# Sealed swinging-bucket rotor, 4 × 250 mL

## Who needs it and why
Microbiology and clinical laboratories spin infectious cultures in our bench centrifuge. A broken bottle now contaminates the chamber. They need a rotor that keeps the spill inside and can be carried shut to a safety cabinet.

## Performance
- Four 250 mL bottles, 63 mm diameter × 130 mm.
- At least 6,000 × g at the bottle's base; the centrifuge runs at up to 6,000 rpm.
- 25,000 runs.
- Opposite places carry equal loads. Users also want to run two opposite places full and two empty.

## Must fit
- Chamber: 440 mm diameter × 210 mm high.
- Our adapters: they need a space of 95 × 65 mm, corners R12, lower edges R10, and below it a round, dished one for the foot, 64 mm across and 9 mm deep in the middle. The bottle stands level with the foot's top. The heaviest filled adapter weighs 600 g.
- Our drive head: 28 mm guide, seat cone 35° from the axis, two drive pins for 5.5 mm holes on a 20 mm circle. Its two pawls spring outward over a 15° face; an 8 mm push down the axis frees them.

## Handling
- 12 kg at most when shut.
- No tools; gloved hands; 3 N m at most to close.
- 50 N at most to free the rotor from the drive, while it is still shut.
- A breakage can be seen before opening.

## Environment and standards
- −10 to +40 °C in use; parts autoclaved at 121 °C; neutral detergent and 70% ethanol.
- IEC 61010-2-020, including its microbiological leak test.

## Business
- 500 a year.
- Works cost under €1,600; tooling under €90,000.
- We build centrifuges, and machine and balance our own rotors. Two fitters assemble them, with no time for fitting by hand.

# The design

## What 6,000 rpm makes of 600 g

At 6,000 rpm the rotor turns at 628 rad/s, so each kilogram pulls 394,800 N for each metre of radius. A 600 g load has its centre about 51 mm above its base. With the base at a radius of 178 mm, it pulls 0.6 × 0.127 × 394,800 = 30 kN. A bucket of about 0.51 kg, centred near 153 mm, adds 31 kN. Two supports share this, so each takes 30.4 kN. The bucket weighs as heavily on the design as the sample does.

I hold mean stress to a third of yield: 357 MPa in aged 17-4PH steel and 168 MPa in 7075-T6 aluminium.

## Four long bottles round one shaft

A base radius of 149 mm would give 6,000 × g. But a 130 mm bottle would then reach in to 19 mm from the axis, and neighbours of 31.5 mm radius would collide. At 178 mm the inner ends stop at 48 mm, which leaves room for a hub.

The pivots lie at a radius of 116.5 mm, 61.5 mm above the bottle's base. The load's centre is then about 10 mm below the pivot, so the bucket hangs upright. In the swing, the bottle's top corner sweeps √(31.5² + 68.5²) = 75.4 mm about the pivot, and this sets the lid's height. The bucket's underside sweeps 77.6 mm, and this sets the bowl's width.

## One sealed room, not four

Four capped buckets would also contain a spill. But the user would work four closures a run, and each cap must reach over the bottle's top. With its centre at a radius of about 80 mm, every 100 g of cap adds 0.1 × 0.08 × 394,800 = 3.2 kN. One bowl with one lid encloses everything, and lets the buckets stay open and light.

The bowl carries no bucket load. It is clamped between a yoke above and a locking sleeve below.

## The yoke: steel arms between the buckets

The yoke has four diagonal arms, each forking towards two buckets. Two 30.4 kN pulls at right angles put 43 kN into an arm of 12 × 30 mm: 119 MPa. If neighbouring loads differ by 100 g, 2.5 kN at a lever of 23.8 mm adds 83 MPa. Aluminium, allowed 168 MPa, is already over, so the yoke is 17-4PH.

Separate pivot pins would be easier to finish. But 30.4 kN acting 12.7 mm from the fork's face makes 386 N m, which a press fit would have to hold. The eight trunnions are therefore solid with the yoke and flare into it through elliptical roots. The back of each fork slopes at 45°: it sheds metal at the top and ties the two prongs together below.

## Buckets that lift straight out

Each bucket has two grooves, open at the bottom, which drop over the trunnions. A trunnion of 28 mm bears over 7.4 mm of length, at 30,400 / (28 × 7.4) = 147 MPa. One of 24 mm would give 171 MPa, over the limit for 7075-T6. The groove mouths flare to find the trunnions, and total end play is 0.4 mm.

## Closing a ring-shaped room with one knob

Clamps round the rim would be several actions, and loose weight at the largest radius. Instead a central knob screws six turns, 9 mm, onto an M28 × 1.5 spigot and pushes the lid down. Its nose lands on the spigot's floor, so the parts' heights set the seal's squeeze and the user's hand doesn't.

At the rim the lid meets an EPDM seal with a lip, which folds by 2.5 mm, and a ridge, on which the lid is sprung by up to 1.5 mm. At the hub a tube under the lid slides over an O-ring. The drive opening stays outside the sealed room; O-rings close the spigot's pilot, the joint under the yoke and the four lower screws.

The lid is amber PEI, so a breakage shows, and PEI stands repeated autoclaving. As a free ring it would see 1,270 × (628 × 0.183)² = 17 MPa, against a yield of 105. That leaves out the bending of crown, funnel and bead under spin, which is still to be calculated before release.

## Letting go of the drive while shut

A release under the lid would mean opening a contaminated rotor in the centrifuge. A button in the knob therefore drives a pin down the axis, through spigot and yoke, to the pawls. The spring's rate is about 1.085 N/mm and it is fitted 6 mm shorter than its free length, so it gives 6.5 N at rest and 15.2 N after 8 mm.

## Making 500 a year

- **Yoke and buckets** are forged, heat treated and milled on five axes. Round inside corners and grooves open at the bottom suit the cutters. The trunnions and their roots are polished for fatigue.
- **Bowl.** A solid blank of 400 × 170 mm aluminium weighs 57 kg for a bowl of about 2 kg, which the cost aim rules out. Deep-drawing dies would eat the tooling budget. The bowl is spun from 5052-H32 with one 2.5 mm wall. Its neck is narrower than its belly, so the mandrel splits.
- **Lid** is injection moulded through a central gate, with a drafted skirt and an even 4.5 mm disc; both bores are turned.
- **Rim seal** is compression moulded round a hoop of steel strip, rolled and butt welded, which keeps it on the neck at speed.
- **Spigot, sleeve, knob, button, pin and trim bushes** are turned. The sleeve is 420 steel, hardened and ground where the drive wears it.

The button's spring is coiled from stainless wire. O-rings, screws, the PTFE washer and the circlip are bought.

## Assembly that keeps its balance

Trim bushes are pressed into two opposite arms. The spigot, with its two O-rings, is screwed to the yoke, and the lower O-rings go into the yoke's underside. The sleeve passes up through the bowl, the yoke comes down on it, and four M5 screws clamp all three. One screw sits at 48° instead of 45°, so the set goes back only as it was balanced. Then the rim seal is pressed on. Pin, spring and button go into the knob, followed by washer, lid and circlip. Matched buckets are hung on the yoke, and the lid goes on last.

## Check against the brief

- **Bottles and adapters:** met. The pocket is 95 × 65 mm with R12 corners and R10 lower edges, and the foot's space 64 mm across and 9 mm deep, as asked. The bottle clears the lid by 3.1 mm in the swing, and the bucket clears the bowl by about 2.8 mm.
- **Force:** met; 394,800 × 0.178 / 9.81 = 7,160 × g, against 6,000.
- **Chamber:** met; 400 mm across, 189 mm high with the knob, in 440 × 210 mm.
- **Mass:** missed when loaded. The shut rotor is about 10.4 kg empty by estimate, to be weighed; four loads of 600 g make it 12.8 kg. Before release the rotor must lose the 0.8 kg, and whatever the arms gain.
- **Two places full, two empty:** missed at full speed. An arm's root is estimated at 800 MPa. At 4,000 rpm this falls by (4/6)² to 356 MPa, too near 357 for an estimate to settle. No speed is cleared for such runs until the root's stress is worked out closely. At full speed neighbours must be within 100 g. Nothing stops a user from spinning two full and two empty places at 6,000 rpm, and a broken arm would let two buckets fly. Before release the arms must be made strong enough to keep their roots within 357 MPa in such a run, which adds mass. The model has neither change yet: it still has the weaker arms and the excess 0.8 kg.
- **25,000 runs:** to be tested. Local peaks pass my limit: about 390 MPa in the hub, 480 MPa at an arm's root when neighbours differ by 100 g, and 197 MPa beside a bucket's groove. The fatigue life at these peaks must be worked out first, and hub, arms or groove walls thickened if it falls short. Yoke and buckets are retired at 25,000 runs.
- **Closing torque:** estimated at 2.5 N m; to be tested. The hub O-ring is squeezed 26%, which is rather high and costs some of it.
- **Release force:** 15.2 N from the spring; the total with the pawls is to be tested.
- **Drive head:** cone, bore, ramp and pin holes follow its sizes; locking is to be tested.
- **No tools, visible breakage:** met; knob, button and buckets work by hand, and the clear lid spans all four places.
- **Gloved hands:** to be tested on the 70 mm grip, the 23.6 mm button and the buckets' finger notches.
- **Temperature, autoclave and cleaning:** materials chosen for them; to be tested. There is no vent, so the rotor is autoclaved with its lid off. Bleach would attack the aluminium.
- **IEC 61010-2-020:** overspeed and leak tests to be done.
- **Cost and tooling:** not costed; release waits for sums against €1,600 and €90,000. The spun bowl and the single lid serve both.
- **Volume and labour:** the processes suit 500 a year, and pilots and the odd screw replace fitting by hand; assembly time is to be tested.

design.py (build123d, millimetres) builds the pieces and their assembly, and ends with product, the parts list, where each made piece names the folder of its shop programs. Its other words: bodies: what moves as one, the first standing still; joins: how the copies of a body hold; joints: a tree, each at 0 in the pose drawn; after: joints that move first; holds_by: the pair that keeps a setting, or hand, or load; loose: taken away before the rest moves; flexible: thin and springy; stops: copies that meet at the end of a range; springs: their two ends; order: each copy with the way it comes from, and how far; show: about six seconds of the product at work; comes_out: pulls right out; bends: pressed aside as the other moves; part_of: the larger machine; carries: the load of its use; yearly: how many are made in a year; spec: the ratings, loads, sizes and flows of such a product; turn: leaves its place by turning.

FILE: design.py
"""Sealed swinging-bucket rotor, 4 x 250 mL, 6,000 rpm."""
import math
from collections import Counter

from build123d import *


PLACES, SIDES = 4, [(1, 0), (0, 1), (-1, 0), (0, -1)]
SAMPLE_R = 178
PIVOT_R, PIVOT_Z = 116.5, 99  # the axis on which a bucket swings
FIT, CHAMFER = 0.04, 0.5  # the play of a pilot comes off the shaft
CORD, GLAND_W, GLAND_H = 2.5, 3.3, 2  # O-rings and their grooves, 20% squeeze

# Yoke; z = 0 on the pivots
YOKE_H, ARM_W, GAP_W, PRONG_W = 30, 12, 134, 6
HUB_AF, HUB_D, HUB_DROP = 59, 74, 34
HUB_BLEND, FORK_BLEND, UNDER_BLEND, EDGE_R = 18, 25, 6, 1
TRUNNION_D, TRUNNION_L, TRUNNION_LEAD = 28, 17, 0.6
ROOT_L, ROOT_W = 9, 14  # the root is a quarter ellipse, along the pin and along the prong
EYE_R, EYE_D, EYE_BORE, EYE_LEAD = 134, 26, 16, 0.3  # in balancing, the eyes are countersunk from above or below
BACK_R, BACK_SLOPE, BACK_BLEND = 155, 45, 3  # a sloping back ties each fork's prongs together, and closes its eye from behind
SLANT, TIP = ARM_W / math.sqrt(2), PIVOT_R + YOKE_H / 2
ARM = [(HUB_AF / 2, HUB_AF / 2 - SLANT, HUB_BLEND), (GAP_W / 2 + SLANT, GAP_W / 2, FORK_BLEND), (TIP, GAP_W / 2, 0),
       (TIP, BACK_R * math.sqrt(2) - TIP, 0)]  # one side of an arm: x, y, corner radius
RECESS_D, RECESS_H, RECESS_LEAD = 52, 6, 0.8  # takes the spigot and its ring
LOCK_D, LOCK_H, PIN_WAY = 38, 27, 10  # room for the sleeve, the drive's pawls and the release pin
DRIVE_D, DRIVE_R, DRIVE_H = 5.5, 10, 8  # holes for the two pins of the maker's drive head
TOP_SCREW, TOP_PITCH, TOP_SCREW_L, TOP_SCREW_R, TOP_TAP = 3, 0.5, 8, 19, 7.5
LOW_SCREW, LOW_PITCH, LOW_SCREW_L, LOW_SCREW_R, LOW_TAP = 5, 0.8, 20, 30, 13
LOW_PLACES = [Rot(Z=angle) * Pos(X=LOW_SCREW_R) for angle in (48, 135, 225, 315)]  # one is out of step, so the bowl goes back as it was balanced
TAP_ROOM = 3  # pitches of core hole under a thread
FLOOR_RING, SCREW_RING, SCREW_CORD, SCREW_GLAND = 42, 6, 2, 1.6  # seal the bowl's five holes
FLOOR_GLAND_D, SCREW_GLAND_D = 46.7, 9.8  # a little under the rings, which stay in them face down

# Bucket; z = 0 on its pivot, which runs along y
BUCKET_L, BUCKET_W, BUCKET_H, BUCKET_CORNER = 123, 82, 75, 25
EAR_H, EAR_W, EAR_SLOPE = 29.5, 26, 60
POCKET_L, POCKET_W, POCKET_CORNER, POCKET_BLEND, POCKET_LEAD = 95, 65, 12, 10, 0.8  # takes the maker's adapters, which are sold apart
POCKET_H = SAMPLE_R - PIVOT_R
SOCKET_R, SOCKET_H, SOCKET_SIDE, SOCKET_FLAT, SOCKET_BLEND = 32, 70.5, 3, 18, 5  # centres an adapter's foot; a bottle, 63 x 130, stands on that, level with the floor
SOLE_R, SOLE_H, SOLE_FLAT, SOLE_BLEND = 38, 67, 20, 20
SOCKET = [(0, -SOCKET_H, 0), (SOCKET_FLAT, -SOCKET_H, SOLE_BLEND), (SOCKET_R, -POCKET_H - SOCKET_SIDE, SOCKET_BLEND), (SOCKET_R, 0, 0), (0, 0, 0)]
SOLE = [(0, -BUCKET_H, 0), (SOLE_FLAT, -BUCKET_H, 0), (SOLE_R, -SOLE_H, SOLE_BLEND), (BUCKET_L, -SOLE_H, 0), (BUCKET_L, EAR_H, 0), (0, EAR_H, 0)]
NOTCH_H, NOTCH_W, NOTCH_BLEND, EAR_BLEND = 35, 38, 30, 6  # one wide arc eases the stress in each corner of a notch
WAIST_H, TAPER, CHEEK_H, LEAN = 10, 9, 39, 8  # the ends thin below the waist, the sides below the cheeks
BELLY_R, BELLY_END_R = 78, 65  # the lower corners lie in a barrel about the pivot, to clear the bowl
GROOVE_W, END_PLAY, MOUTH_ANGLE = TRUNNION_D + 0.15, 0.4, 25  # the grooves are greased, and chamfered to clear the trunnions' roots
GROOVE_Z, GROOVE_Y, MOUTH_Y = (TRUNNION_D - GROOVE_W) / 2, (GAP_W - END_PLAY) / 2 - TRUNNION_L, GAP_W / 2 - ROOT_L
ENTRY_H, ENTRY_ANGLE = 61, 27  # below this, floor and flanks of a groove open out to find the trunnion
LOBE_H, LOBE_R, TONGUE_H = 23, 4.5, 9
WINDOW = [(-GROOVE_W / 2, GROOVE_Z, 0), (-GROOVE_W / 2, -LOBE_H, LOBE_R), (0, -TONGUE_H, LOBE_R), (GROOVE_W / 2, -LOBE_H, LOBE_R), (GROOVE_W / 2, GROOVE_Z, 0)]
NOTCH_SIDE = [(NOTCH_W / 2, -NOTCH_H, NOTCH_BLEND), (POCKET_L / 2, (POCKET_L - NOTCH_W) / 2 - NOTCH_H, EAR_BLEND), (POCKET_L / 2, 2 * EAR_H, 0)]
NOTCH = [(-y, z, radius) for y, z, radius in reversed(NOTCH_SIDE)] + NOTCH_SIDE

# Bowl; z = 0 on the bench
BOWL_T, BOWL_R, BOWL_H = 2.5, 200, 170
DECK_R, DECK_Z, FLOOR_R = 48, PIVOT_Z - HUB_DROP, 82  # the raised middle, which covers the drive
HEEL_R, WALL_Z, SHOULDER_R, SHOULDER_Z, NECK_R = 196, 149, 189, 161, 176
BOWL_LINE = [(LOCK_D / 2, DECK_Z, 0), (DECK_R, DECK_Z, 14), (FLOOR_R, BOWL_T, 20), (HEEL_R, BOWL_T, 62), (BOWL_R - BOWL_T, WALL_Z, 14),
             (SHOULDER_R, SHOULDER_Z, 10), (NECK_R, SHOULDER_Z, 5), (NECK_R, BOWL_H, 0)]  # the inside: radius, height, bend radius

# Rim seal; z = 0 on the neck's edge
SEAL_IN, SEAL_OUT, SEAL_TOP, INNER_LEG, OUTER_LEG = 173.5, 181, 2.5, 7, 5
SEAL_GRIP = 0.3  # a side, on the neck
LIP_R, LIP_TOP, LIP_TIP, LIP_ROOT = 168.5, 5, 1, 1.3
RIB_H, RIB_STEP, RIDGE_H = 0.5, 2.2, 1.5
HOOP_R, HOOP_T, HOOP_H = 179.8, 0.5, 6  # a steel band in the outer leg keeps it on the neck at speed

# Spigot; z = 0 on the yoke's top
THREAD_D, THREAD_PITCH, THREAD_L, THREAD_CHAMFER = 28, 1.5, 15, 1.2
SPIGOT_H, SPIGOT_BORE, RELIEF_D, RELIEF_W, FOOT_D = 24, 21, 25.6, 4, 28.4
CUP_D, CUP_H, WELL_D, WELL_Z = RECESS_D - FIT, 6, 45.5, -1
HUB_RING, HUB_RING_Z, HUB_GROOVE = 48, 3.15, 48.3
PILOT_RING, PILOT_RING_Z = RECESS_D - 2 * GLAND_H, -2.8
TOP_CLEAR, TOP_SINK_D, TOP_SINK_H = 3.4, 6, 3.1

# Locking sleeve; z = 0 under the bowl. Cone, bore and ramp mate with the maker's drive head
SLEEVE_FLANGE, SLEEVE_H, SLEEVE_BORE, SLEEVE_BLEND = 12, 19, 28, 0.5
CONE_H, CONE_ANGLE, RAMP_ANGLE = 13, 35, 15
LOW_CLEAR, LOW_SINK_D, LOW_SINK_H = 5.5, 10, 5.5

# Trim bush; z = 0 on the eye. It has a twin in the opposite eye, and the heavier side's is bored out in balancing
BUSH_D, BUSH_L, BUSH_FLANGE, BUSH_T, BUSH_BORE, BUSH_SINK = EYE_BORE + 0.03, 8, 20, 1.2, 12.5, 14.5

# Knob; z = 0 at the end of its nose
NOSE_D, NOSE_H, NOSE_BORE, NOSE_LEAD, NOSE_DEPTH = 35, 39, 29, 16, 30
NOSE_CHAMFER = 1.6  # the nose's end lands inside the spigot's screws
ENGAGED = SPIGOT_H - WELL_Z - NOSE_LEAD
COLLAR_D, COLLAR_H, STEM_D, STEM_TOP, STEM_BLEND = 54, 4, 30, 59, 4
GRIP_D, GRIP_H, KNOB_H, RIM_R = 70, 8, 76, 1.5  # the grip has a fine knurl
DISH_D, DISH_SIDE, DISH_H = 62, 4, 11
BUTTON_BORE, BUTTON_FLOOR, SPRING_BORE, SPRING_FLOOR, GUIDE_D = 24, 53, 10, 43, 6
CLIP_GROOVE, CLIP_SLOT, CLIP_Z = 33, 1.6, 22  # for a circlip DIN 471 35 x 1.5, which leaves the knob its thread's travel in the lid
WASHER_D, WASHER_T = 50, 1

# Button, release pin and spring
BUTTON_D, BUTTON_EDGE, STROKE = 23.6, 2, 8
BUTTON_Z = BUTTON_FLOOR + STROKE
BUTTON_H = KNOB_H - BUTTON_Z
PIN_D, PIN_L, POINT_L, POINT_D, POINT_R = 8, 52, 9, 3, 1.5  # the blunt point spreads the drive's pawls
TOMMY_D, TOMMY_Z = 2.5, -38  # takes a bar while the button is screwed on
SHANK_D, SHANK_L = GUIDE_D - 0.1, BUTTON_Z - NOSE_DEPTH
STUD_D, STUD_PITCH, STUD_L, STUD_NECK, STUD_RELIEF, BUTTON_TAP = 4, 0.7, 8, 3, 2, 9.5
SPRING_D, SPRING_WIRE, SPRING_COILS, SPRING_FREE = 9, 0.8, 6, 24
SPRING_L = BUTTON_Z - SPRING_FLOOR

# Heights in the closed rotor: the knob's nose lands in the spigot's well when the lid is sprung onto the seal
YOKE_TOP = PIVOT_Z + YOKE_H / 2
SLEEVE_Z = DECK_Z - BOWL_T
KNOB_Z = YOKE_TOP + WELL_Z
LID_PRESS = 1.5  # the lid and the seal's ridge give by this between them
LID_Z = BOWL_H + SEAL_TOP + RIDGE_H - LID_PRESS
TOP_Z = KNOB_Z + KNOB_H
ASIDE = 440

# Lid; z = 0 on the rim seal
LID_T, LID_HOLE, LID_DRAFT = 4.5, NOSE_D + 0.4, 2
FUNNEL_R, FUNNEL_Z = 36, KNOB_Z + NOSE_H - WASHER_T - LID_T - LID_Z
CROWN_IN, CROWN_OUT, CROWN_H, SEAT_R, SKIRT_R, SKIRT_H = 80, 160, 5, 166, 183, 4
BEAD_H, BEAD_EDGE = 11, 1.2  # the spin tips this bead outward, which holds the rim down
LID_LINE = [(LID_HOLE / 2, FUNNEL_Z, 0), (FUNNEL_R, FUNNEL_Z, 16), (CROWN_IN, CROWN_H, 70), (CROWN_OUT, CROWN_H, 4), (SEAT_R, 0, 6),
            (SKIRT_R, 0, 1.5), (SKIRT_R + SKIRT_H * math.tan(math.radians(LID_DRAFT)), -SKIRT_H, 0)]  # the underside: radius, height, bend radius
TUBE_BORE, TUBE_T, TUBE_DRAFT, TUBE_LEAD, TUBE_BLEND = HUB_RING + 2 * GLAND_H, 2, 1, 0.8, 1  # slides over the hub ring
TUBE_END = YOKE_TOP + 0.6 - LID_Z

UP, DOWN = (Align.CENTER, Align.CENTER, Align.MIN), (Align.CENTER, Align.CENTER, Align.MAX)


def tan(degrees):
    return math.tan(math.radians(degrees))


def rims(part, *circles):
    """The edges round the axis that have these diameters and heights."""
    return [e for e in part.edges().filter_by(GeomType.CIRCLE) for d, z in circles
            if abs(2 * e.radius - d) < 0.01 and (e.arc_center - Vector(0, 0, z)).length < 0.01]


def rounded(line):
    """A line through (u, v, corner radius)."""
    with BuildLine(mode=Mode.PRIVATE) as path:
        FilletPolyline([p[:2] for p in line], radius=[p[2] for p in line[1:-1]])
    return path.wire()


def shut(line):
    """The face between such a line and its chord."""
    return Face(Wire([*rounded(line).edges(), Edge.make_line(line[-1][:2], line[0][:2])]))


def wall(line, thickness, side):
    """The section of an even wall along such a line."""
    return Face(rounded(line).offset_2d(thickness, side=side))


def groove(root, outside, z, width):
    """The ring that a groove takes out of a shaft."""
    with BuildPart(mode=Mode.PRIVATE) as ring:
        with Locations((0, 0, z)):
            Cylinder(outside / 2, width)
            Cylinder(root / 2, width, mode=Mode.SUBTRACT)
    return ring.part


def tapped(d, pitch, length):
    """A blind thread and its core hole, from z = 0 upward."""
    with BuildPart(mode=Mode.PRIVATE) as hole:
        Cylinder(d / 2, length, align=UP)
        Cylinder((d - pitch) / 2, length + TAP_ROOM * pitch, align=UP)
    return hole.part


def cross(side):
    """The corners of all four arms, from those on one side of the first."""
    arm = side + [(y, x, radius) for x, y, radius in reversed(side)]
    return [(x * c - y * s, x * s + y * c, radius) for c, s in SIDES for x, y, radius in arm]


def yoke_plan():
    """Four arms on the diagonals; each forks into two prongs."""
    with BuildSketch(mode=Mode.PRIVATE) as plan:
        Polygon(*[p[:2] for p in cross(ARM)], align=None)
        for x, y, radius in ARM:
            if radius:
                fillet([v for v in plan.vertices() if math.isclose(Vector(v).length, math.hypot(x, y))], radius)
    return plan.sketch


def trunnion():
    """A pin that flares into its prong."""
    radius = TRUNNION_D / 2
    with BuildPart(mode=Mode.PRIVATE) as pin:
        with BuildSketch(Plane.XZ):
            with BuildLine():
                Polyline((radius, ROOT_L), (radius, TRUNNION_L), (0, TRUNNION_L), (0, 0), (radius + ROOT_W, 0))
                EllipticalCenterArc((radius + ROOT_W, ROOT_L), ROOT_W, ROOT_L, start_angle=180, arc_size=90)
            make_face()
        revolve(axis=Axis.Z)
        chamfer(rims(pin, (TRUNNION_D, TRUNNION_L)), TRUNNION_LEAD)
    return pin.part


def back_slope():
    """What the slope takes off the back of the first fork: it leaves the eye and both prongs standing."""
    side, slope = GAP_W / 2 + PRONG_W, Plane(Rot(Z=45) * Pos(EYE_R, 0, YOKE_H / 2) * Rot(Y=BACK_SLOPE))
    with BuildPart(mode=Mode.PRIVATE) as wedge:
        with BuildSketch():
            with Locations((side, side)):
                Rectangle(side, side, align=Align.MIN)
            with PolarLocations(EYE_R, 1, 45):
                Circle(EYE_D / 2, mode=Mode.SUBTRACT)
        extrude(amount=side, both=True)
        split(bisect_by=slope)
        fillet(wedge.faces().filter_by(slope).edges(), BACK_BLEND)
    return wedge.part


def make_yoke():
    half, gap, plan, pin, wedge = YOKE_H / 2, GAP_W / 2, yoke_plan(), trunnion(), back_slope()
    with BuildPart() as yoke:
        extrude(Pos(Z=half) * plan, amount=-half - HUB_DROP)
        under = groove(HUB_D, 4 * TIP, -half - HUB_DROP / 2, HUB_DROP)
        add(under.fillet(UNDER_BLEND, rims(under, (HUB_D, -half))), mode=Mode.SUBTRACT)
        with PolarLocations(PIVOT_R, PLACES), Locations(Pos(Y=gap) * Rot(X=90), Pos(Y=-gap) * Rot(X=-90)):
            add(pin)
        for across in (Plane.XZ, Plane.YZ):  # the prongs end in half rounds about the pivots
            with BuildSketch(across):
                SlotCenterToCenter(2 * PIVOT_R, YOKE_H)
                Rectangle(GAP_W, GAP_W)
            extrude(amount=TIP, both=True, mode=Mode.INTERSECT)
        # Round the edges of top, bottom and prong ends
        skin = [f for f in yoke.faces() if math.isclose(abs(f.center().Z), half) or f.radius and math.isclose(f.radius, half)]
        edges = Counter(e for f in skin for e in f.edges())
        fillet([e for e, faces in edges.items() if faces == 1], EDGE_R)
        with PolarLocations(0, PLACES):
            add(wedge, mode=Mode.SUBTRACT)
        with Locations((0, 0, half)):
            CounterBoreHole(PIN_WAY / 2, RECESS_D / 2, RECESS_H)
            with PolarLocations(EYE_R, PLACES, 45):
                CounterSinkHole(EYE_BORE / 2, EYE_BORE / 2 + EYE_LEAD, YOKE_H, 90)
        chamfer(rims(yoke, (RECESS_D, half)), RECESS_LEAD)
        with Locations(Pos(Z=half - RECESS_H) * Rot(X=180)), PolarLocations(TOP_SCREW_R, PLACES, 45):
            add(tapped(TOP_SCREW, TOP_PITCH, TOP_TAP), mode=Mode.SUBTRACT)
        with Locations((0, 0, -HUB_DROP)):
            Cylinder(LOCK_D / 2, LOCK_H, align=UP, mode=Mode.SUBTRACT)
            add(groove(FLOOR_GLAND_D - 2 * GLAND_W, FLOOR_GLAND_D, 0, 2 * GLAND_H), mode=Mode.SUBTRACT)
            with PolarLocations(DRIVE_R, 2):
                Cylinder(DRIVE_D / 2, LOCK_H + DRIVE_H, align=UP, mode=Mode.SUBTRACT)
            with Locations(LOW_PLACES):
                add(tapped(LOW_SCREW, LOW_PITCH, LOW_TAP), mode=Mode.SUBTRACT)
                Cylinder(SCREW_GLAND_D / 2, SCREW_GLAND, align=UP, mode=Mode.SUBTRACT)
    return yoke.part


def trunnion_groove():
    """The groove in a bucket's +y end, with its chamfer and its entry. The round end rests on the trunnion."""
    flare = (BUCKET_H - ENTRY_H) * tan(ENTRY_ANGLE)
    with BuildPart(mode=Mode.PRIVATE) as way:
        for y, taper in ((GROOVE_Y, 0), (MOUTH_Y, -MOUTH_ANGLE)):
            with BuildSketch(Plane(origin=(0, y, GROOVE_Z - BUCKET_H / 2), x_dir=(0, 0, 1), z_dir=(0, 1, 0))):
                SlotCenterToCenter(BUCKET_H, GROOVE_W)
            extrude(amount=GAP_W / 2 - y, taper=taper)
        with BuildSketch(Plane.XY.offset(-BUCKET_H)):
            with Locations((0, GROOVE_Y + TRUNNION_L / 2)):
                Rectangle(GROOVE_W + 2 * flare, TRUNNION_L + 2 * flare)
        extrude(amount=BUCKET_H - ENTRY_H, taper=ENTRY_ANGLE)
    return way.part


def make_bucket():
    end, half, way = BUCKET_L / 2, BUCKET_W / 2, trunnion_groove()
    with BuildPart() as bucket:
        with BuildSketch(Plane.XY.offset(EAR_H)):
            RectangleRounded(BUCKET_W, BUCKET_L, BUCKET_CORNER)
        extrude(amount=-EAR_H - BUCKET_H)
        with BuildSketch(Plane.XZ):  # the ears, and the sides
            side = [(half - (BUCKET_H - CHEEK_H) * tan(LEAN), -BUCKET_H), (half, -CHEEK_H), (half, EAR_H - (half - EAR_W / 2) * tan(EAR_SLOPE)), (EAR_W / 2, EAR_H)]
            Polygon(*side, *[(-x, z) for x, z in reversed(side)], align=None)
        extrude(amount=end, both=True, mode=Mode.INTERSECT)
        with BuildSketch(Plane.YZ):  # the ends
            foot = end - (BUCKET_H - WAIST_H) * tan(TAPER)
            Polygon((-foot, -BUCKET_H), (foot, -BUCKET_H), (end, -WAIST_H), (end, EAR_H), (-end, EAR_H), (-end, -WAIST_H), align=None)
        extrude(amount=half, both=True, mode=Mode.INTERSECT)
        with BuildSketch(Plane.YZ):  # the belly
            with BuildLine():
                ThreePointArc((-end, BELLY_END_R), (0, BELLY_R), (end, BELLY_END_R))
                Polyline((end, BELLY_END_R), (end, 0), (-end, 0), (-end, BELLY_END_R))
            make_face()
        revolve(axis=Axis.Y, mode=Mode.INTERSECT)
        with BuildPart(mode=Mode.SUBTRACT) as pocket:
            with BuildSketch(Plane.XY.offset(-POCKET_H)):
                RectangleRounded(POCKET_W, POCKET_L, POCKET_CORNER)
            extrude(amount=POCKET_H + EAR_H)
            fillet(pocket.edges().group_by(Axis.Z)[0], POCKET_BLEND)
        for line, mode in ((SOLE, Mode.INTERSECT), (SOCKET, Mode.SUBTRACT)):  # the floor is dished, which stiffens it
            with BuildSketch(Plane.YZ):
                add(shut(line))
            revolve(axis=Axis.Z, mode=mode)
        rim = [(POCKET_W / 2, -POCKET_LEAD), (POCKET_W / 2 + POCKET_LEAD, 0), (BUCKET_W, 0)]  # notches for the fingers, which lead into the pocket
        loft([Pos(x, 0, z) * (Plane.YZ * shut(NOTCH)) for x, z in sorted(rim + [(-x, z) for x, z in rim])], ruled=True, mode=Mode.SUBTRACT)
        chamfer(bucket.edges().group_by(Axis.Z)[-1].sort_by_distance((0, 0, EAR_H))[:2], POCKET_LEAD)
        add([way, way.rotate(Axis.Z, 180)], mode=Mode.SUBTRACT)
        with BuildSketch(Plane.XZ):  # windows; the tongue between the lobes lies against the trunnion's end
            add(shut(WINDOW))
            with Locations((0, GROOVE_Z)):
                Circle(GROOVE_W / 2, arc_size=180, align=(Align.CENTER, Align.MIN))
        extrude(amount=end, both=True, mode=Mode.SUBTRACT)
    return bucket.part


def make_bowl():
    with BuildPart() as bowl:
        with BuildSketch(Plane.XZ):
            add(wall(BOWL_LINE, BOWL_T, Side.RIGHT))
        revolve(axis=Axis.Z)
        chamfer(rims(bowl, (LOCK_D, SLEEVE_Z)), CHAMFER)
        with Locations((0, 0, DECK_Z)), Locations(LOW_PLACES):
            Hole(LOW_CLEAR / 2)
    return bowl.part


def seal_section():
    """A channel that grips the neck, a ridge on which the lid bears, and a lip that follows the lid."""
    inner, outer = NECK_R + SEAL_GRIP, NECK_R + BOWL_T - SEAL_GRIP
    with BuildSketch(mode=Mode.PRIVATE) as section:
        Polygon((SEAL_IN, -INNER_LEG), (inner, -INNER_LEG), (inner, 0), (outer, 0), (outer, -OUTER_LEG), (SEAL_OUT, -OUTER_LEG),
                (SEAL_OUT, SEAL_TOP), (NECK_R - 1, SEAL_TOP), (LIP_R, LIP_TOP), (LIP_R, LIP_TOP - LIP_TIP), (SEAL_IN, SEAL_TOP - LIP_ROOT), align=None)
        chamfer(section.vertices().filter_by_position(Axis.X, NECK_R, NECK_R + BOWL_T), CHAMFER)
        fillet(section.vertices().group_by(Axis.X)[-1].sort_by(Axis.Y)[-1], SEAL_TOP)
        with Locations((NECK_R + BOWL_T / 2, SEAL_TOP)):
            Circle(RIDGE_H)
        with Locations([(r, -(k + 0.5) * RIB_STEP) for r, count in ((SEAL_IN, 3), (SEAL_OUT, 2)) for k in range(count)]):
            RegularPolygon(RIB_H, 4)
    return section.sketch


def make_seal_hoop():
    with BuildPart() as hoop:
        with Locations((0, 0, -OUTER_LEG)):
            Cylinder(HOOP_R + HOOP_T, HOOP_H, align=UP)
        Hole(HOOP_R)
    return hoop.part


def make_rim_seal():
    hoop = make_seal_hoop()
    with BuildPart() as seal:
        with BuildSketch(Plane.XZ):
            add(seal_section())
        revolve(axis=Axis.Z)
        add(hoop, mode=Mode.SUBTRACT)
    return seal.part


def make_spigot():
    run_out = SPIGOT_H - THREAD_L
    with BuildPart() as spigot:
        with Locations((0, 0, CUP_H)):
            Cylinder(CUP_D / 2, CUP_H + RECESS_H, align=DOWN)
        add([groove(HUB_GROOVE, CUP_D, HUB_RING_Z, GLAND_W), groove(PILOT_RING, CUP_D, PILOT_RING_Z, GLAND_W)], mode=Mode.SUBTRACT)
        with Locations((0, 0, WELL_Z)):
            Cylinder(WELL_D / 2, CUP_H - WELL_Z, align=UP, mode=Mode.SUBTRACT)
            Cylinder(FOOT_D / 2, CUP_H - WELL_Z, align=UP)
            Cylinder(RELIEF_D / 2, run_out - WELL_Z, align=UP)
            with PolarLocations(TOP_SCREW_R, PLACES, 45):
                CounterBoreHole(TOP_CLEAR / 2, TOP_SINK_D / 2, TOP_SINK_H, RECESS_H)
        with Locations((0, 0, SPIGOT_H)):
            Cylinder(THREAD_D / 2, THREAD_L, align=DOWN)
            Hole(SPIGOT_BORE / 2)
        chamfer(rims(spigot, (THREAD_D, SPIGOT_H), (SPIGOT_BORE, SPIGOT_H)), THREAD_CHAMFER)
        chamfer(rims(spigot, (CUP_D, CUP_H), (CUP_D, -RECESS_H)), CHAMFER)
    return spigot.part


def make_sleeve():
    bore, pilot = SLEEVE_BORE / 2, (LOCK_D - FIT) / 2
    with BuildPart() as sleeve:
        with BuildSketch(Plane.XZ):
            Polygon((bore + CONE_H * tan(CONE_ANGLE), -SLEEVE_FLANGE), (HUB_D / 2, -SLEEVE_FLANGE), (HUB_D / 2, 0), (pilot, 0),
                    (pilot, SLEEVE_H - 2 * CHAMFER), (pilot - CHAMFER, SLEEVE_H),
                    (bore, SLEEVE_H - (pilot - CHAMFER - bore) * tan(RAMP_ANGLE)), (bore, CONE_H - SLEEVE_FLANGE), align=None)
        revolve(axis=Axis.Z)
        fillet(rims(sleeve, (2 * pilot, 0)), SLEEVE_BLEND)
        chamfer(rims(sleeve, (HUB_D, -SLEEVE_FLANGE), (HUB_D, 0)), CHAMFER)
        with Locations(LOW_PLACES), Locations(Pos(Z=-SLEEVE_FLANGE) * Rot(X=180)):
            CounterBoreHole(LOW_CLEAR / 2, LOW_SINK_D / 2, LOW_SINK_H)
        sinks = [e for e in sleeve.edges().filter_by(GeomType.CIRCLE) if math.isclose(e.radius, LOW_SINK_D / 2)]
        fillet(ShapeList(sinks).group_by(Axis.Z)[-1], SLEEVE_BLEND)
    return sleeve.part


def make_trim_bush():
    with BuildPart() as bush:
        Cylinder(BUSH_FLANGE / 2, BUSH_T, align=UP)
        Cylinder(BUSH_D / 2, BUSH_L, align=DOWN)
        chamfer(rims(bush, (BUSH_D, -BUSH_L), (BUSH_FLANGE, BUSH_T)), CHAMFER)
        with Locations((0, 0, BUSH_T)):
            CounterSinkHole(BUSH_BORE / 2, BUSH_SINK / 2, counter_sink_angle=90)
    return bush.part


def lid_section():
    """A crowned disc with a skirt, a bead and a funnel; under the funnel hangs the tube."""
    bore, top = TUBE_BORE / 2, FUNNEL_Z + LID_T / 2
    with BuildSketch(mode=Mode.PRIVATE) as section:
        add(wall(LID_LINE, LID_T, Side.LEFT))
        edge = section.vertices().sort_by(Axis.X)[-1]
        with Locations(edge):
            Trapezoid(LID_T, BEAD_H - edge.Y, 90 - LID_DRAFT, align=(Align.MAX, Align.MIN))
        fillet([v for v in section.vertices() if v.X > SKIRT_R and v.Y > LID_T / 2], BEAD_EDGE)
        Polygon((bore, TUBE_END), (bore + TUBE_T, TUBE_END), (bore + TUBE_T + (top - TUBE_END) * tan(TUBE_DRAFT), top), (bore, top), align=None)
        fillet([v for v in section.vertices() if math.isclose(v.Y, FUNNEL_Z) and bore - 0.1 < v.X < bore + 1.5 * TUBE_T], TUBE_BLEND)
    return section.sketch


def make_lid():
    with BuildPart() as lid:
        with BuildSketch(Plane.XZ):
            add(lid_section())
        revolve(axis=Axis.Z)
        chamfer(rims(lid, (TUBE_BORE, TUBE_END)), TUBE_LEAD)
    return lid.part


def make_knob():
    collar, stem, grip = NOSE_H + COLLAR_H, STEM_D / 2, GRIP_D / 2
    with BuildPart() as knob:
        with BuildSketch(Plane.XZ):
            Polygon((0, 0), (NOSE_D / 2, 0), (NOSE_D / 2, NOSE_H), (COLLAR_D / 2, NOSE_H), (COLLAR_D / 2, collar), (stem, collar), (stem, STEM_TOP),
                    (grip, KNOB_H - GRIP_H), (grip, KNOB_H), (DISH_D / 2, KNOB_H), (DISH_D / 2, KNOB_H - DISH_SIDE), (BUTTON_BORE / 2, KNOB_H - DISH_H),
                    (BUTTON_BORE / 2, BUTTON_FLOOR), (0, BUTTON_FLOOR), align=None)
        revolve(axis=Axis.Z)
        fillet(rims(knob, (STEM_D, collar), (STEM_D, STEM_TOP)), STEM_BLEND)
        fillet(rims(knob, (GRIP_D, KNOB_H), (DISH_D, KNOB_H)), RIM_R)
        add(groove(CLIP_GROOVE, NOSE_D, CLIP_Z + CLIP_SLOT / 2, CLIP_SLOT), mode=Mode.SUBTRACT)
        Cylinder(NOSE_BORE / 2, NOSE_LEAD, align=UP, mode=Mode.SUBTRACT)
        with Locations(Pos(Z=NOSE_LEAD) * Rot(X=180)):
            CounterSinkHole(THREAD_D / 2, NOSE_BORE / 2, NOSE_DEPTH - NOSE_LEAD, 90)
        with Locations((0, 0, NOSE_DEPTH)):  # the thread's relief
            Cylinder(NOSE_BORE / 2, RELIEF_W, align=DOWN, mode=Mode.SUBTRACT)
        with Locations((0, 0, BUTTON_FLOOR)):
            CounterBoreHole(GUIDE_D / 2, SPRING_BORE / 2, BUTTON_FLOOR - SPRING_FLOOR)
        chamfer(rims(knob, (NOSE_BORE, 0), (COLLAR_D, NOSE_H)), CHAMFER)
        chamfer(rims(knob, (NOSE_D, 0)), NOSE_CHAMFER)
    return knob.part


def make_button():
    with BuildPart() as button:
        Cylinder(BUTTON_D / 2, BUTTON_H, align=UP)
        fillet(rims(button, (BUTTON_D, BUTTON_H)), BUTTON_EDGE)
        chamfer(rims(button, (BUTTON_D, 0)), CHAMFER)
        add(tapped(STUD_D, STUD_PITCH, BUTTON_TAP), mode=Mode.SUBTRACT)
    return button.part


def make_release_pin():
    with BuildPart() as pin:
        Cylinder(PIN_D / 2, PIN_L - POINT_L, align=DOWN)
        with Locations((0, 0, -PIN_L)):
            Cone(POINT_D / 2, PIN_D / 2, POINT_L, align=UP)
        Cylinder(SHANK_D / 2, SHANK_L, align=UP)
        Cylinder(STUD_D / 2, SHANK_L + STUD_L, align=UP)
        add(groove(STUD_NECK, STUD_D, SHANK_L + STUD_RELIEF / 2, STUD_RELIEF), mode=Mode.SUBTRACT)
        chamfer(rims(pin, (STUD_D, SHANK_L + STUD_L)), CHAMFER)
        fillet(rims(pin, (POINT_D, -PIN_L)), POINT_R)
        with Locations(Pos(Z=TOMMY_Z) * Rot(X=90)):
            Hole(TOMMY_D / 2)
    return pin.part


def make_spring():
    with BuildPart() as spring:
        Cylinder(SPRING_D / 2, SPRING_L, align=UP)
        Hole(SPRING_D / 2 - SPRING_WIRE)
    return spring.part


def make_washer():
    with BuildPart() as washer:
        Cylinder(WASHER_D / 2, WASHER_T, align=DOWN)
        Hole(LID_HOLE / 2)
    return washer.part


def make_circlip(thickness=1.5, back=3.9, lug=5.6, gap=5, hole=2.5):
    """DIN 471 35 x 1.5, sprung into its groove."""
    inner = CLIP_GROOVE / 2
    with BuildPart() as clip:
        with BuildSketch():
            with Locations((0, 0.2 * back)):
                Circle(inner + 0.8 * back)
            Rectangle(3 * gap, inner + lug, align=(Align.CENTER, Align.MAX))
            Circle(inner + lug, mode=Mode.INTERSECT)
            Circle(inner, mode=Mode.SUBTRACT)
            Rectangle(gap, inner + lug, align=(Align.CENTER, Align.MAX), mode=Mode.SUBTRACT)
            with Locations((-gap, -inner - hole), (gap, -inner - hole)):
                Circle(hole / 2, mode=Mode.SUBTRACT)
        extrude(amount=thickness)
    return clip.part


def make_o_ring(bore, cord):
    with BuildPart() as ring:
        with BuildSketch(Plane.XZ), Locations(((bore + cord) / 2, 0)):
            Ellipse(cord / 2, cord / 2)
        revolve(axis=Axis.Z)
    return ring.part


def make_screw(d, length, head, key):
    """ISO 4762."""
    with BuildPart() as screw:
        Cylinder(head / 2, d, align=UP)
        Cylinder(d / 2, length, align=DOWN)
        with BuildSketch(Plane.XY.offset(d)):
            RegularPolygon(key / 2, 6, major_radius=False)
        extrude(amount=-0.55 * d, mode=Mode.SUBTRACT)
    return screw.part


if __name__ == "__main__":
    bucket, bush, screw_ring = make_bucket(), make_trim_bush(), make_o_ring(SCREW_RING, SCREW_CORD)
    top_screw, low_screw = make_screw(TOP_SCREW, TOP_SCREW_L, 5.5, 2.5), make_screw(LOW_SCREW, LOW_SCREW_L, 8.5, 4)
    knob = Pos(ASIDE, 0, KNOB_H) * Rot(Y=180)
    assembly = Compound(children=[
        Pos(Z=PIVOT_Z) * make_yoke(),  # Yoke-1
        Location() * make_bowl(),  # Bowl-1
        Pos(Z=BOWL_H) * make_rim_seal(),  # Rim seal-1
        Pos(Z=BOWL_H) * make_seal_hoop(),  # Seal hoop-1
        *[Pos(Z=PIVOT_Z) * place * bucket for place in PolarLocations(PIVOT_R, PLACES)],  # Bucket
        *[Pos(Z=YOKE_TOP) * place * bush for place in PolarLocations(EYE_R, 2, 135)],  # Trim bush
        Pos(Z=YOKE_TOP) * make_spigot(),  # Spigot-1
        Pos(Z=YOKE_TOP + HUB_RING_Z) * make_o_ring(HUB_RING, CORD),  # Hub ring-1
        Pos(Z=YOKE_TOP + PILOT_RING_Z) * make_o_ring(PILOT_RING, CORD),  # Pilot ring-1
        *[Pos(Z=KNOB_Z - TOP_SINK_H) * place * top_screw for place in PolarLocations(TOP_SCREW_R, PLACES, 45)],  # Spigot screw
        Pos(Z=SLEEVE_Z) * make_sleeve(),  # Sleeve-1
        Pos(Z=DECK_Z + GLAND_H / 2) * make_o_ring(FLOOR_RING, CORD),  # Floor ring-1
        *[Pos(Z=DECK_Z + SCREW_GLAND / 2) * place * screw_ring for place in LOW_PLACES],  # Screw ring
        *[Pos(Z=SLEEVE_Z - SLEEVE_FLANGE + LOW_SINK_H) * place * Rot(X=180) * low_screw for place in LOW_PLACES],  # Sleeve screw
        knob * make_knob(),  # Knob-1
        knob * Pos(Z=LID_Z - KNOB_Z) * make_lid(),  # Lid-1
        knob * Pos(Z=NOSE_H) * make_washer(),  # Washer-1
        knob * Pos(Z=CLIP_Z) * make_circlip(),  # Circlip-1
        knob * Pos(Z=BUTTON_Z) * make_button(),  # Button-1
        knob * Pos(Z=NOSE_DEPTH) * make_release_pin(),  # Release pin-1
        knob * Pos(Z=SPRING_FLOOR) * make_spring(),  # Spring-1
    ])

STEEL, HARD_STEEL = "stainless steel", "stainless steel 17-4PH"
UPWARD, DOWNWARD = [0, 0, 1], [0, 0, -1]
BUCKETS = dict(enumerate(SIDES, 1))
BUCKET_LIFT, LID_LIFT = 75, 130
SHUT = {"lid.turn": 180, "lid.slide": 0}
TIGHTEN = 360 * ENGAGED / THREAD_PITCH
RIDGE_MET, LIP_MET = (360 * (LID_Z - BOWL_H - top) / THREAD_PITCH for top in (SEAL_TOP + RIDGE_H, LIP_TOP))
RING_MET = 360 * (LID_Z + TUBE_END - YOKE_TOP - HUB_RING_Z - CORD / 2) / THREAD_PITCH
FULL_LOAD = 30000  # the pull of 600 g on the floor of a bucket that has swung out at full speed; the four act together and cancel
EAR = [PIVOT_R, (POCKET_L + BUCKET_L) / 4, PIVOT_Z + EAR_H - 5]


def copies(name, count=PLACES):
    return [f"{name}-{k + 1}" for k in range(count)]


def thread(male, d, pitch, start, end):
    return [{"male": male, "d": d, "pitch": pitch, "from": [0, 0, start], "to": [0, 0, end]}]


def swing(angle):
    return {f"bucket {k}.turn": angle for k in BUCKETS}


product = {
    "name": "Sealed swinging-bucket rotor, 4 x 250 mL",
    "yearly": 500,
    "part_of": "bench centrifuge",
    "pieces": {
        "Yoke": {"folder": "yoke", "material": HARD_STEEL, "finish": "blackened steel"},
        "Bucket": {"folder": "bucket", "material": "aluminium 7075-T6", "finish": "black anodised"},
        "Bowl": {"folder": "bowl", "material": "aluminium 5052-H32", "finish": "satin anodised aluminium"},
        "Rim seal": {"folder": "rim_seal", "material": "rubber EPDM", "finish": "black rubber"},
        "Seal hoop": {"folder": "seal_hoop", "material": "stainless spring steel 301", "finish": STEEL},
        "Spigot": {"folder": "spigot", "material": "stainless steel 316", "finish": STEEL,
                   "threads": thread(True, THREAD_D, THREAD_PITCH, SPIGOT_H - THREAD_L, SPIGOT_H)},
        "Sleeve": {"folder": "sleeve", "material": "stainless steel 420", "finish": STEEL},
        "Trim bush": {"folder": "trim_bush", "material": HARD_STEEL, "finish": STEEL},
        "Lid": {"folder": "lid", "material": "PEI", "finish": "clear amber plastic"},
        "Knob": {"folder": "knob", "material": "aluminium 6061-T6", "finish": "polished aluminium",
                 "threads": thread(False, THREAD_D, THREAD_PITCH, NOSE_LEAD, NOSE_DEPTH - RELIEF_W)},
        "Button": {"folder": "button", "material": "aluminium 6061-T6", "finish": "dark green anodised",
                   "threads": thread(False, STUD_D, STUD_PITCH, 0, BUTTON_TAP)},
        "Release pin": {"folder": "release_pin", "material": HARD_STEEL, "finish": STEEL,
                        "threads": thread(True, STUD_D, STUD_PITCH, SHANK_L + STUD_RELIEF, SHANK_L + STUD_L)},
        "Spring": {"folder": "spring", "material": "stainless steel 304", "finish": STEEL},
        "Washer": {"bought": f"PTFE thrust washer {LID_HOLE} x {WASHER_D} x {WASHER_T}", "material": "PTFE", "finish": "white plastic", "grams": 2},
        "Circlip": {"bought": "shaft circlip DIN 471 35 x 1.5, groove 33 x 1.6", "material": "stainless spring steel 301", "finish": STEEL, "grams": 4, "flexible": True},
        "Hub ring": {"bought": f"ORING {HUB_RING}x{CORD}", "material": "rubber EPDM"},
        "Pilot ring": {"bought": f"ORING {PILOT_RING}x{CORD}", "material": "rubber EPDM"},
        "Floor ring": {"bought": f"ORING {FLOOR_RING}x{CORD}", "material": "rubber EPDM"},
        "Screw ring": {"bought": f"ORING {SCREW_RING}x{SCREW_CORD}", "material": "rubber EPDM"},
        "Spigot screw": {"bought": f"ISO4762 M{TOP_SCREW}x{TOP_SCREW_L}", "material": "stainless steel 316", "finish": STEEL},
        "Sleeve screw": {"bought": f"ISO4762 M{LOW_SCREW}x{LOW_SCREW_L}", "material": "stainless steel 316", "finish": STEEL},
    },
    "bodies": {"rotor": ["Yoke-1"], **{f"bucket {k}": [f"Bucket-{k}"] for k in BUCKETS},
               "lid": ["Lid-1"], "knob": ["Knob-1", "Washer-1", "Circlip-1", "Spring-1"], "button": ["Button-1", "Release pin-1"]},
    "joins": [["Rim seal-1", "Seal hoop-1", "overmould"], ["Rim seal-1", "Bowl-1", "press"], *[[name, "Yoke-1", "press"] for name in copies("Trim bush", 2)],
              *[[name, "Yoke-1", "glue"] for name in copies("Spigot screw") + copies("Sleeve screw")], ["Release pin-1", "Button-1", "glue"]],  # glue: threadlocker
    "joints": [
        # No pivot joins lid and rotor: the hand lifts it, turns it over and lowers it, and at turn 180 and slide 0 it is shut
        {"name": "lid", "type": "turn-slide", "on": "rotor", "moves": "lid", "at": [ASIDE / 2, 0, TOP_Z / 2], "axis": UPWARD, "about": [0, -1, 0],
         "range": {"slide": [0, LID_LIFT], "turn": [0, 180]}, "after": {"lid.slide": LID_LIFT}, "loose": True},
        # The knob is captive in the lid and screws onto the spigot in six turns. Off the thread it floats by the same 9 without turning
        {"name": "knob", "type": "screw", "on": "lid", "moves": "knob", "at": [ASIDE, 0, KNOB_H - NOSE_H], "axis": UPWARD, "pitch": THREAD_PITCH,
         "range": [-TIGHTEN, 0], "after": SHUT},
        # The button works whenever the knob is off the bench; the pawls that it frees belong to the centrifuge
        {"name": "button", "type": "slide", "on": "knob", "moves": "button", "at": [ASIDE, 0, BUTTON_H], "axis": UPWARD, "range": [0, STROKE], "after": SHUT},
        # A bucket lifts off its trunnions at rest only; the spin swings it out and keeps it seated. Lift and swing are listed as independent
        *[{"name": f"bucket {k}", "type": "turn-slide", "on": "rotor", "moves": f"bucket {k}", "at": [x * PIVOT_R, y * PIVOT_R, PIVOT_Z], "axis": UPWARD,
           "about": [y, -x, 0], "range": {"slide": [0, BUCKET_LIFT], "turn": [0, 90]}, "comes_out": True, "holds_by": "load"} for k, (x, y) in BUCKETS.items()],
    ],
    "bends": [["Rim seal-1", "Lid-1"]],
    "stops": [{"joint": "knob", "at": 0, "between": ["Knob-1", "Spigot-1"]},
              {"joint": "button", "at": 0, "between": ["Release pin-1", "Knob-1"]}, {"joint": "button", "at": STROKE, "between": ["Button-1", "Knob-1"]}],
    "springs": [{"copy": "Spring-1", "from": ["knob", [ASIDE, 0, BUTTON_H + SPRING_L]], "to": ["button", [ASIDE, 0, BUTTON_H]]}],
    "order": [
        {"put": ["Bowl-1"]},
        {"put": ["Sleeve-1"], "from": DOWNWARD, "travel": 90},
        {"group": "cross", "steps": [
            {"put": ["Yoke-1"]},
            {"put": copies("Trim bush", 2), "from": UPWARD, "travel": 20},
            {"group": "spigot", "steps": [
                {"put": ["Spigot-1"]},
                {"put": ["Pilot ring-1"], "from": DOWNWARD, "travel": 15},
                {"put": ["Hub ring-1"], "from": UPWARD, "travel": 30}]},
            {"put": ["@spigot"], "from": UPWARD, "travel": 20},
            {"put": copies("Spigot screw"), "from": UPWARD, "travel": 45},
            {"put": ["Floor ring-1", *copies("Screw ring")], "from": DOWNWARD, "travel": 10}]},
        {"put": ["@cross"], "from": UPWARD, "travel": 120},
        {"put": copies("Sleeve screw"), "from": DOWNWARD, "travel": 80},
        {"group": "seal", "steps": [{"put": ["Seal hoop-1"]}, {"put": ["Rim seal-1"], "from": UPWARD, "travel": 20}]},
        {"put": ["@seal"], "from": UPWARD, "travel": 20},
        {"put": copies("Bucket"), "from": UPWARD, "travel": 160},
        {"group": "cover", "steps": [
            {"put": ["Knob-1"]},
            {"put": ["Release pin-1"], "from": UPWARD, "travel": 80},
            {"put": ["Spring-1"], "from": DOWNWARD, "travel": 40},
            {"put": ["Button-1"], "from": DOWNWARD, "travel": 25},
            {"put": ["Washer-1"], "from": UPWARD, "travel": 70},
            {"put": ["Lid-1"], "from": UPWARD, "travel": 110},
            {"put": ["Circlip-1"], "from": UPWARD, "travel": 60}]},
        {"put": ["@cover"], "from": UPWARD, "travel": LID_LIFT},
    ],
    "carries": [{"on": [f"Bucket-{k}"], "newtons": FULL_LOAD, "way": [x, y, 0]} for k, (x, y) in BUCKETS.items()],
    "show": [
        {"move": swing(90), "seconds": 1.5}, {"move": swing(0), "seconds": 1},
        {"move": {"lid.slide": LID_LIFT}, "seconds": 0.4}, {"move": {"lid.turn": 180}, "seconds": 0.8}, {"move": {"lid.slide": ENGAGED}, "seconds": 0.5},
        {"move": {"lid.slide": 0, "knob": -TIGHTEN}, "seconds": 0.3}, {"move": {"knob": 0}, "seconds": 1},
        {"move": swing(90), "seconds": 1}, {"move": swing(0), "seconds": 0.6}, {"move": {"button": STROKE}, "seconds": 0.3}, {"move": {"button": 0}, "seconds": 0.3}],
    "spec": {
        "rpm": 6000, "rcf": 7164, "range_c": [-10, 121], "meets": ["water", "ethanol", "autoclave"],
        "wetted": ["Bucket-1", "Yoke-1", "Bowl-1", "Lid-1", "Spigot-1", "Trim bush-1", "Rim seal-1", "Hub ring-1", "Pilot ring-1", "Floor ring-1", "Screw ring-1"],
        "work": [{"drive": "button", "by": "finger", "out": "button", "travel": STROKE}],
        "acts": [
            {"act": "lift", "mate": "centrifuge drive head", "grip": "Yoke-1", "at": [GAP_W / 3, GAP_W / 3, PIVOT_Z - YOKE_H / 2], "by": ["weight"],
             "curve": [[0, 0], [1, 93], [40, 93]], "source": "worked"},  # open, with both hands under the arms, onto the drive; it comes off shut, by the knob, with the button held down
            {"act": "bucket hang", "joint": "bucket 1.slide", "from": BUCKET_LIFT, "to": 0, "grip": "Bucket-1", "at": EAR, "hold": "Bowl-1",
             "by": [["Bucket-1", "Yoke-1"]], "curve": [[BUCKET_LIFT, -5], [1, -5], [0, 0]], "source": "worked"},
            {"act": "check the swing", "joint": "bucket 1.turn", "from": 0, "to": 90, "grip": "Bucket-1", "at": EAR, "hold": "Bowl-1",
             "by": [["Bucket-1", "Yoke-1"]], "curve": [[0, 0.5], [30, 4.1], [60, 6.8], [90, 7.8]], "source": "worked"},
            {"act": "pick up the lid", "joint": "lid.slide", "from": 0, "to": LID_LIFT, "grip": "Lid-1", "at": [ASIDE + SKIRT_R, 0, TOP_Z - LID_Z],
             "by": [], "curve": [[0, 9], [LID_LIFT, 9]], "source": "worked"},
            {"act": "rotor lid", "joint": "knob", "from": -TIGHTEN, "to": 0, "grip": "Knob-1", "at": [ASIDE + GRIP_D / 2, 0, GRIP_H / 2], "hold": "Bowl-1",
             "by": [["Lid-1", "Rim seal-1"], ["Lid-1", "Hub ring-1"], ["Washer-1", "Lid-1"], ["Knob-1", "Spigot-1"], "grease"],
             "curve": [[-TIGHTEN, 40], [RING_MET, 40], [LIP_MET, 550], [RIDGE_MET, 310], [-10, 860], [0, 2500]], "source": "worked"},
            {"act": "press the release button", "joint": "button", "from": 0, "to": STROKE, "grip": "Button-1", "at": [ASIDE, 0, 0], "hold": "Knob-1",
             "by": ["Spring-1"], "curve": [[0, 6.5], [STROKE, 15.2]], "source": "worked"}],  # without the pawls' springs
    },
}
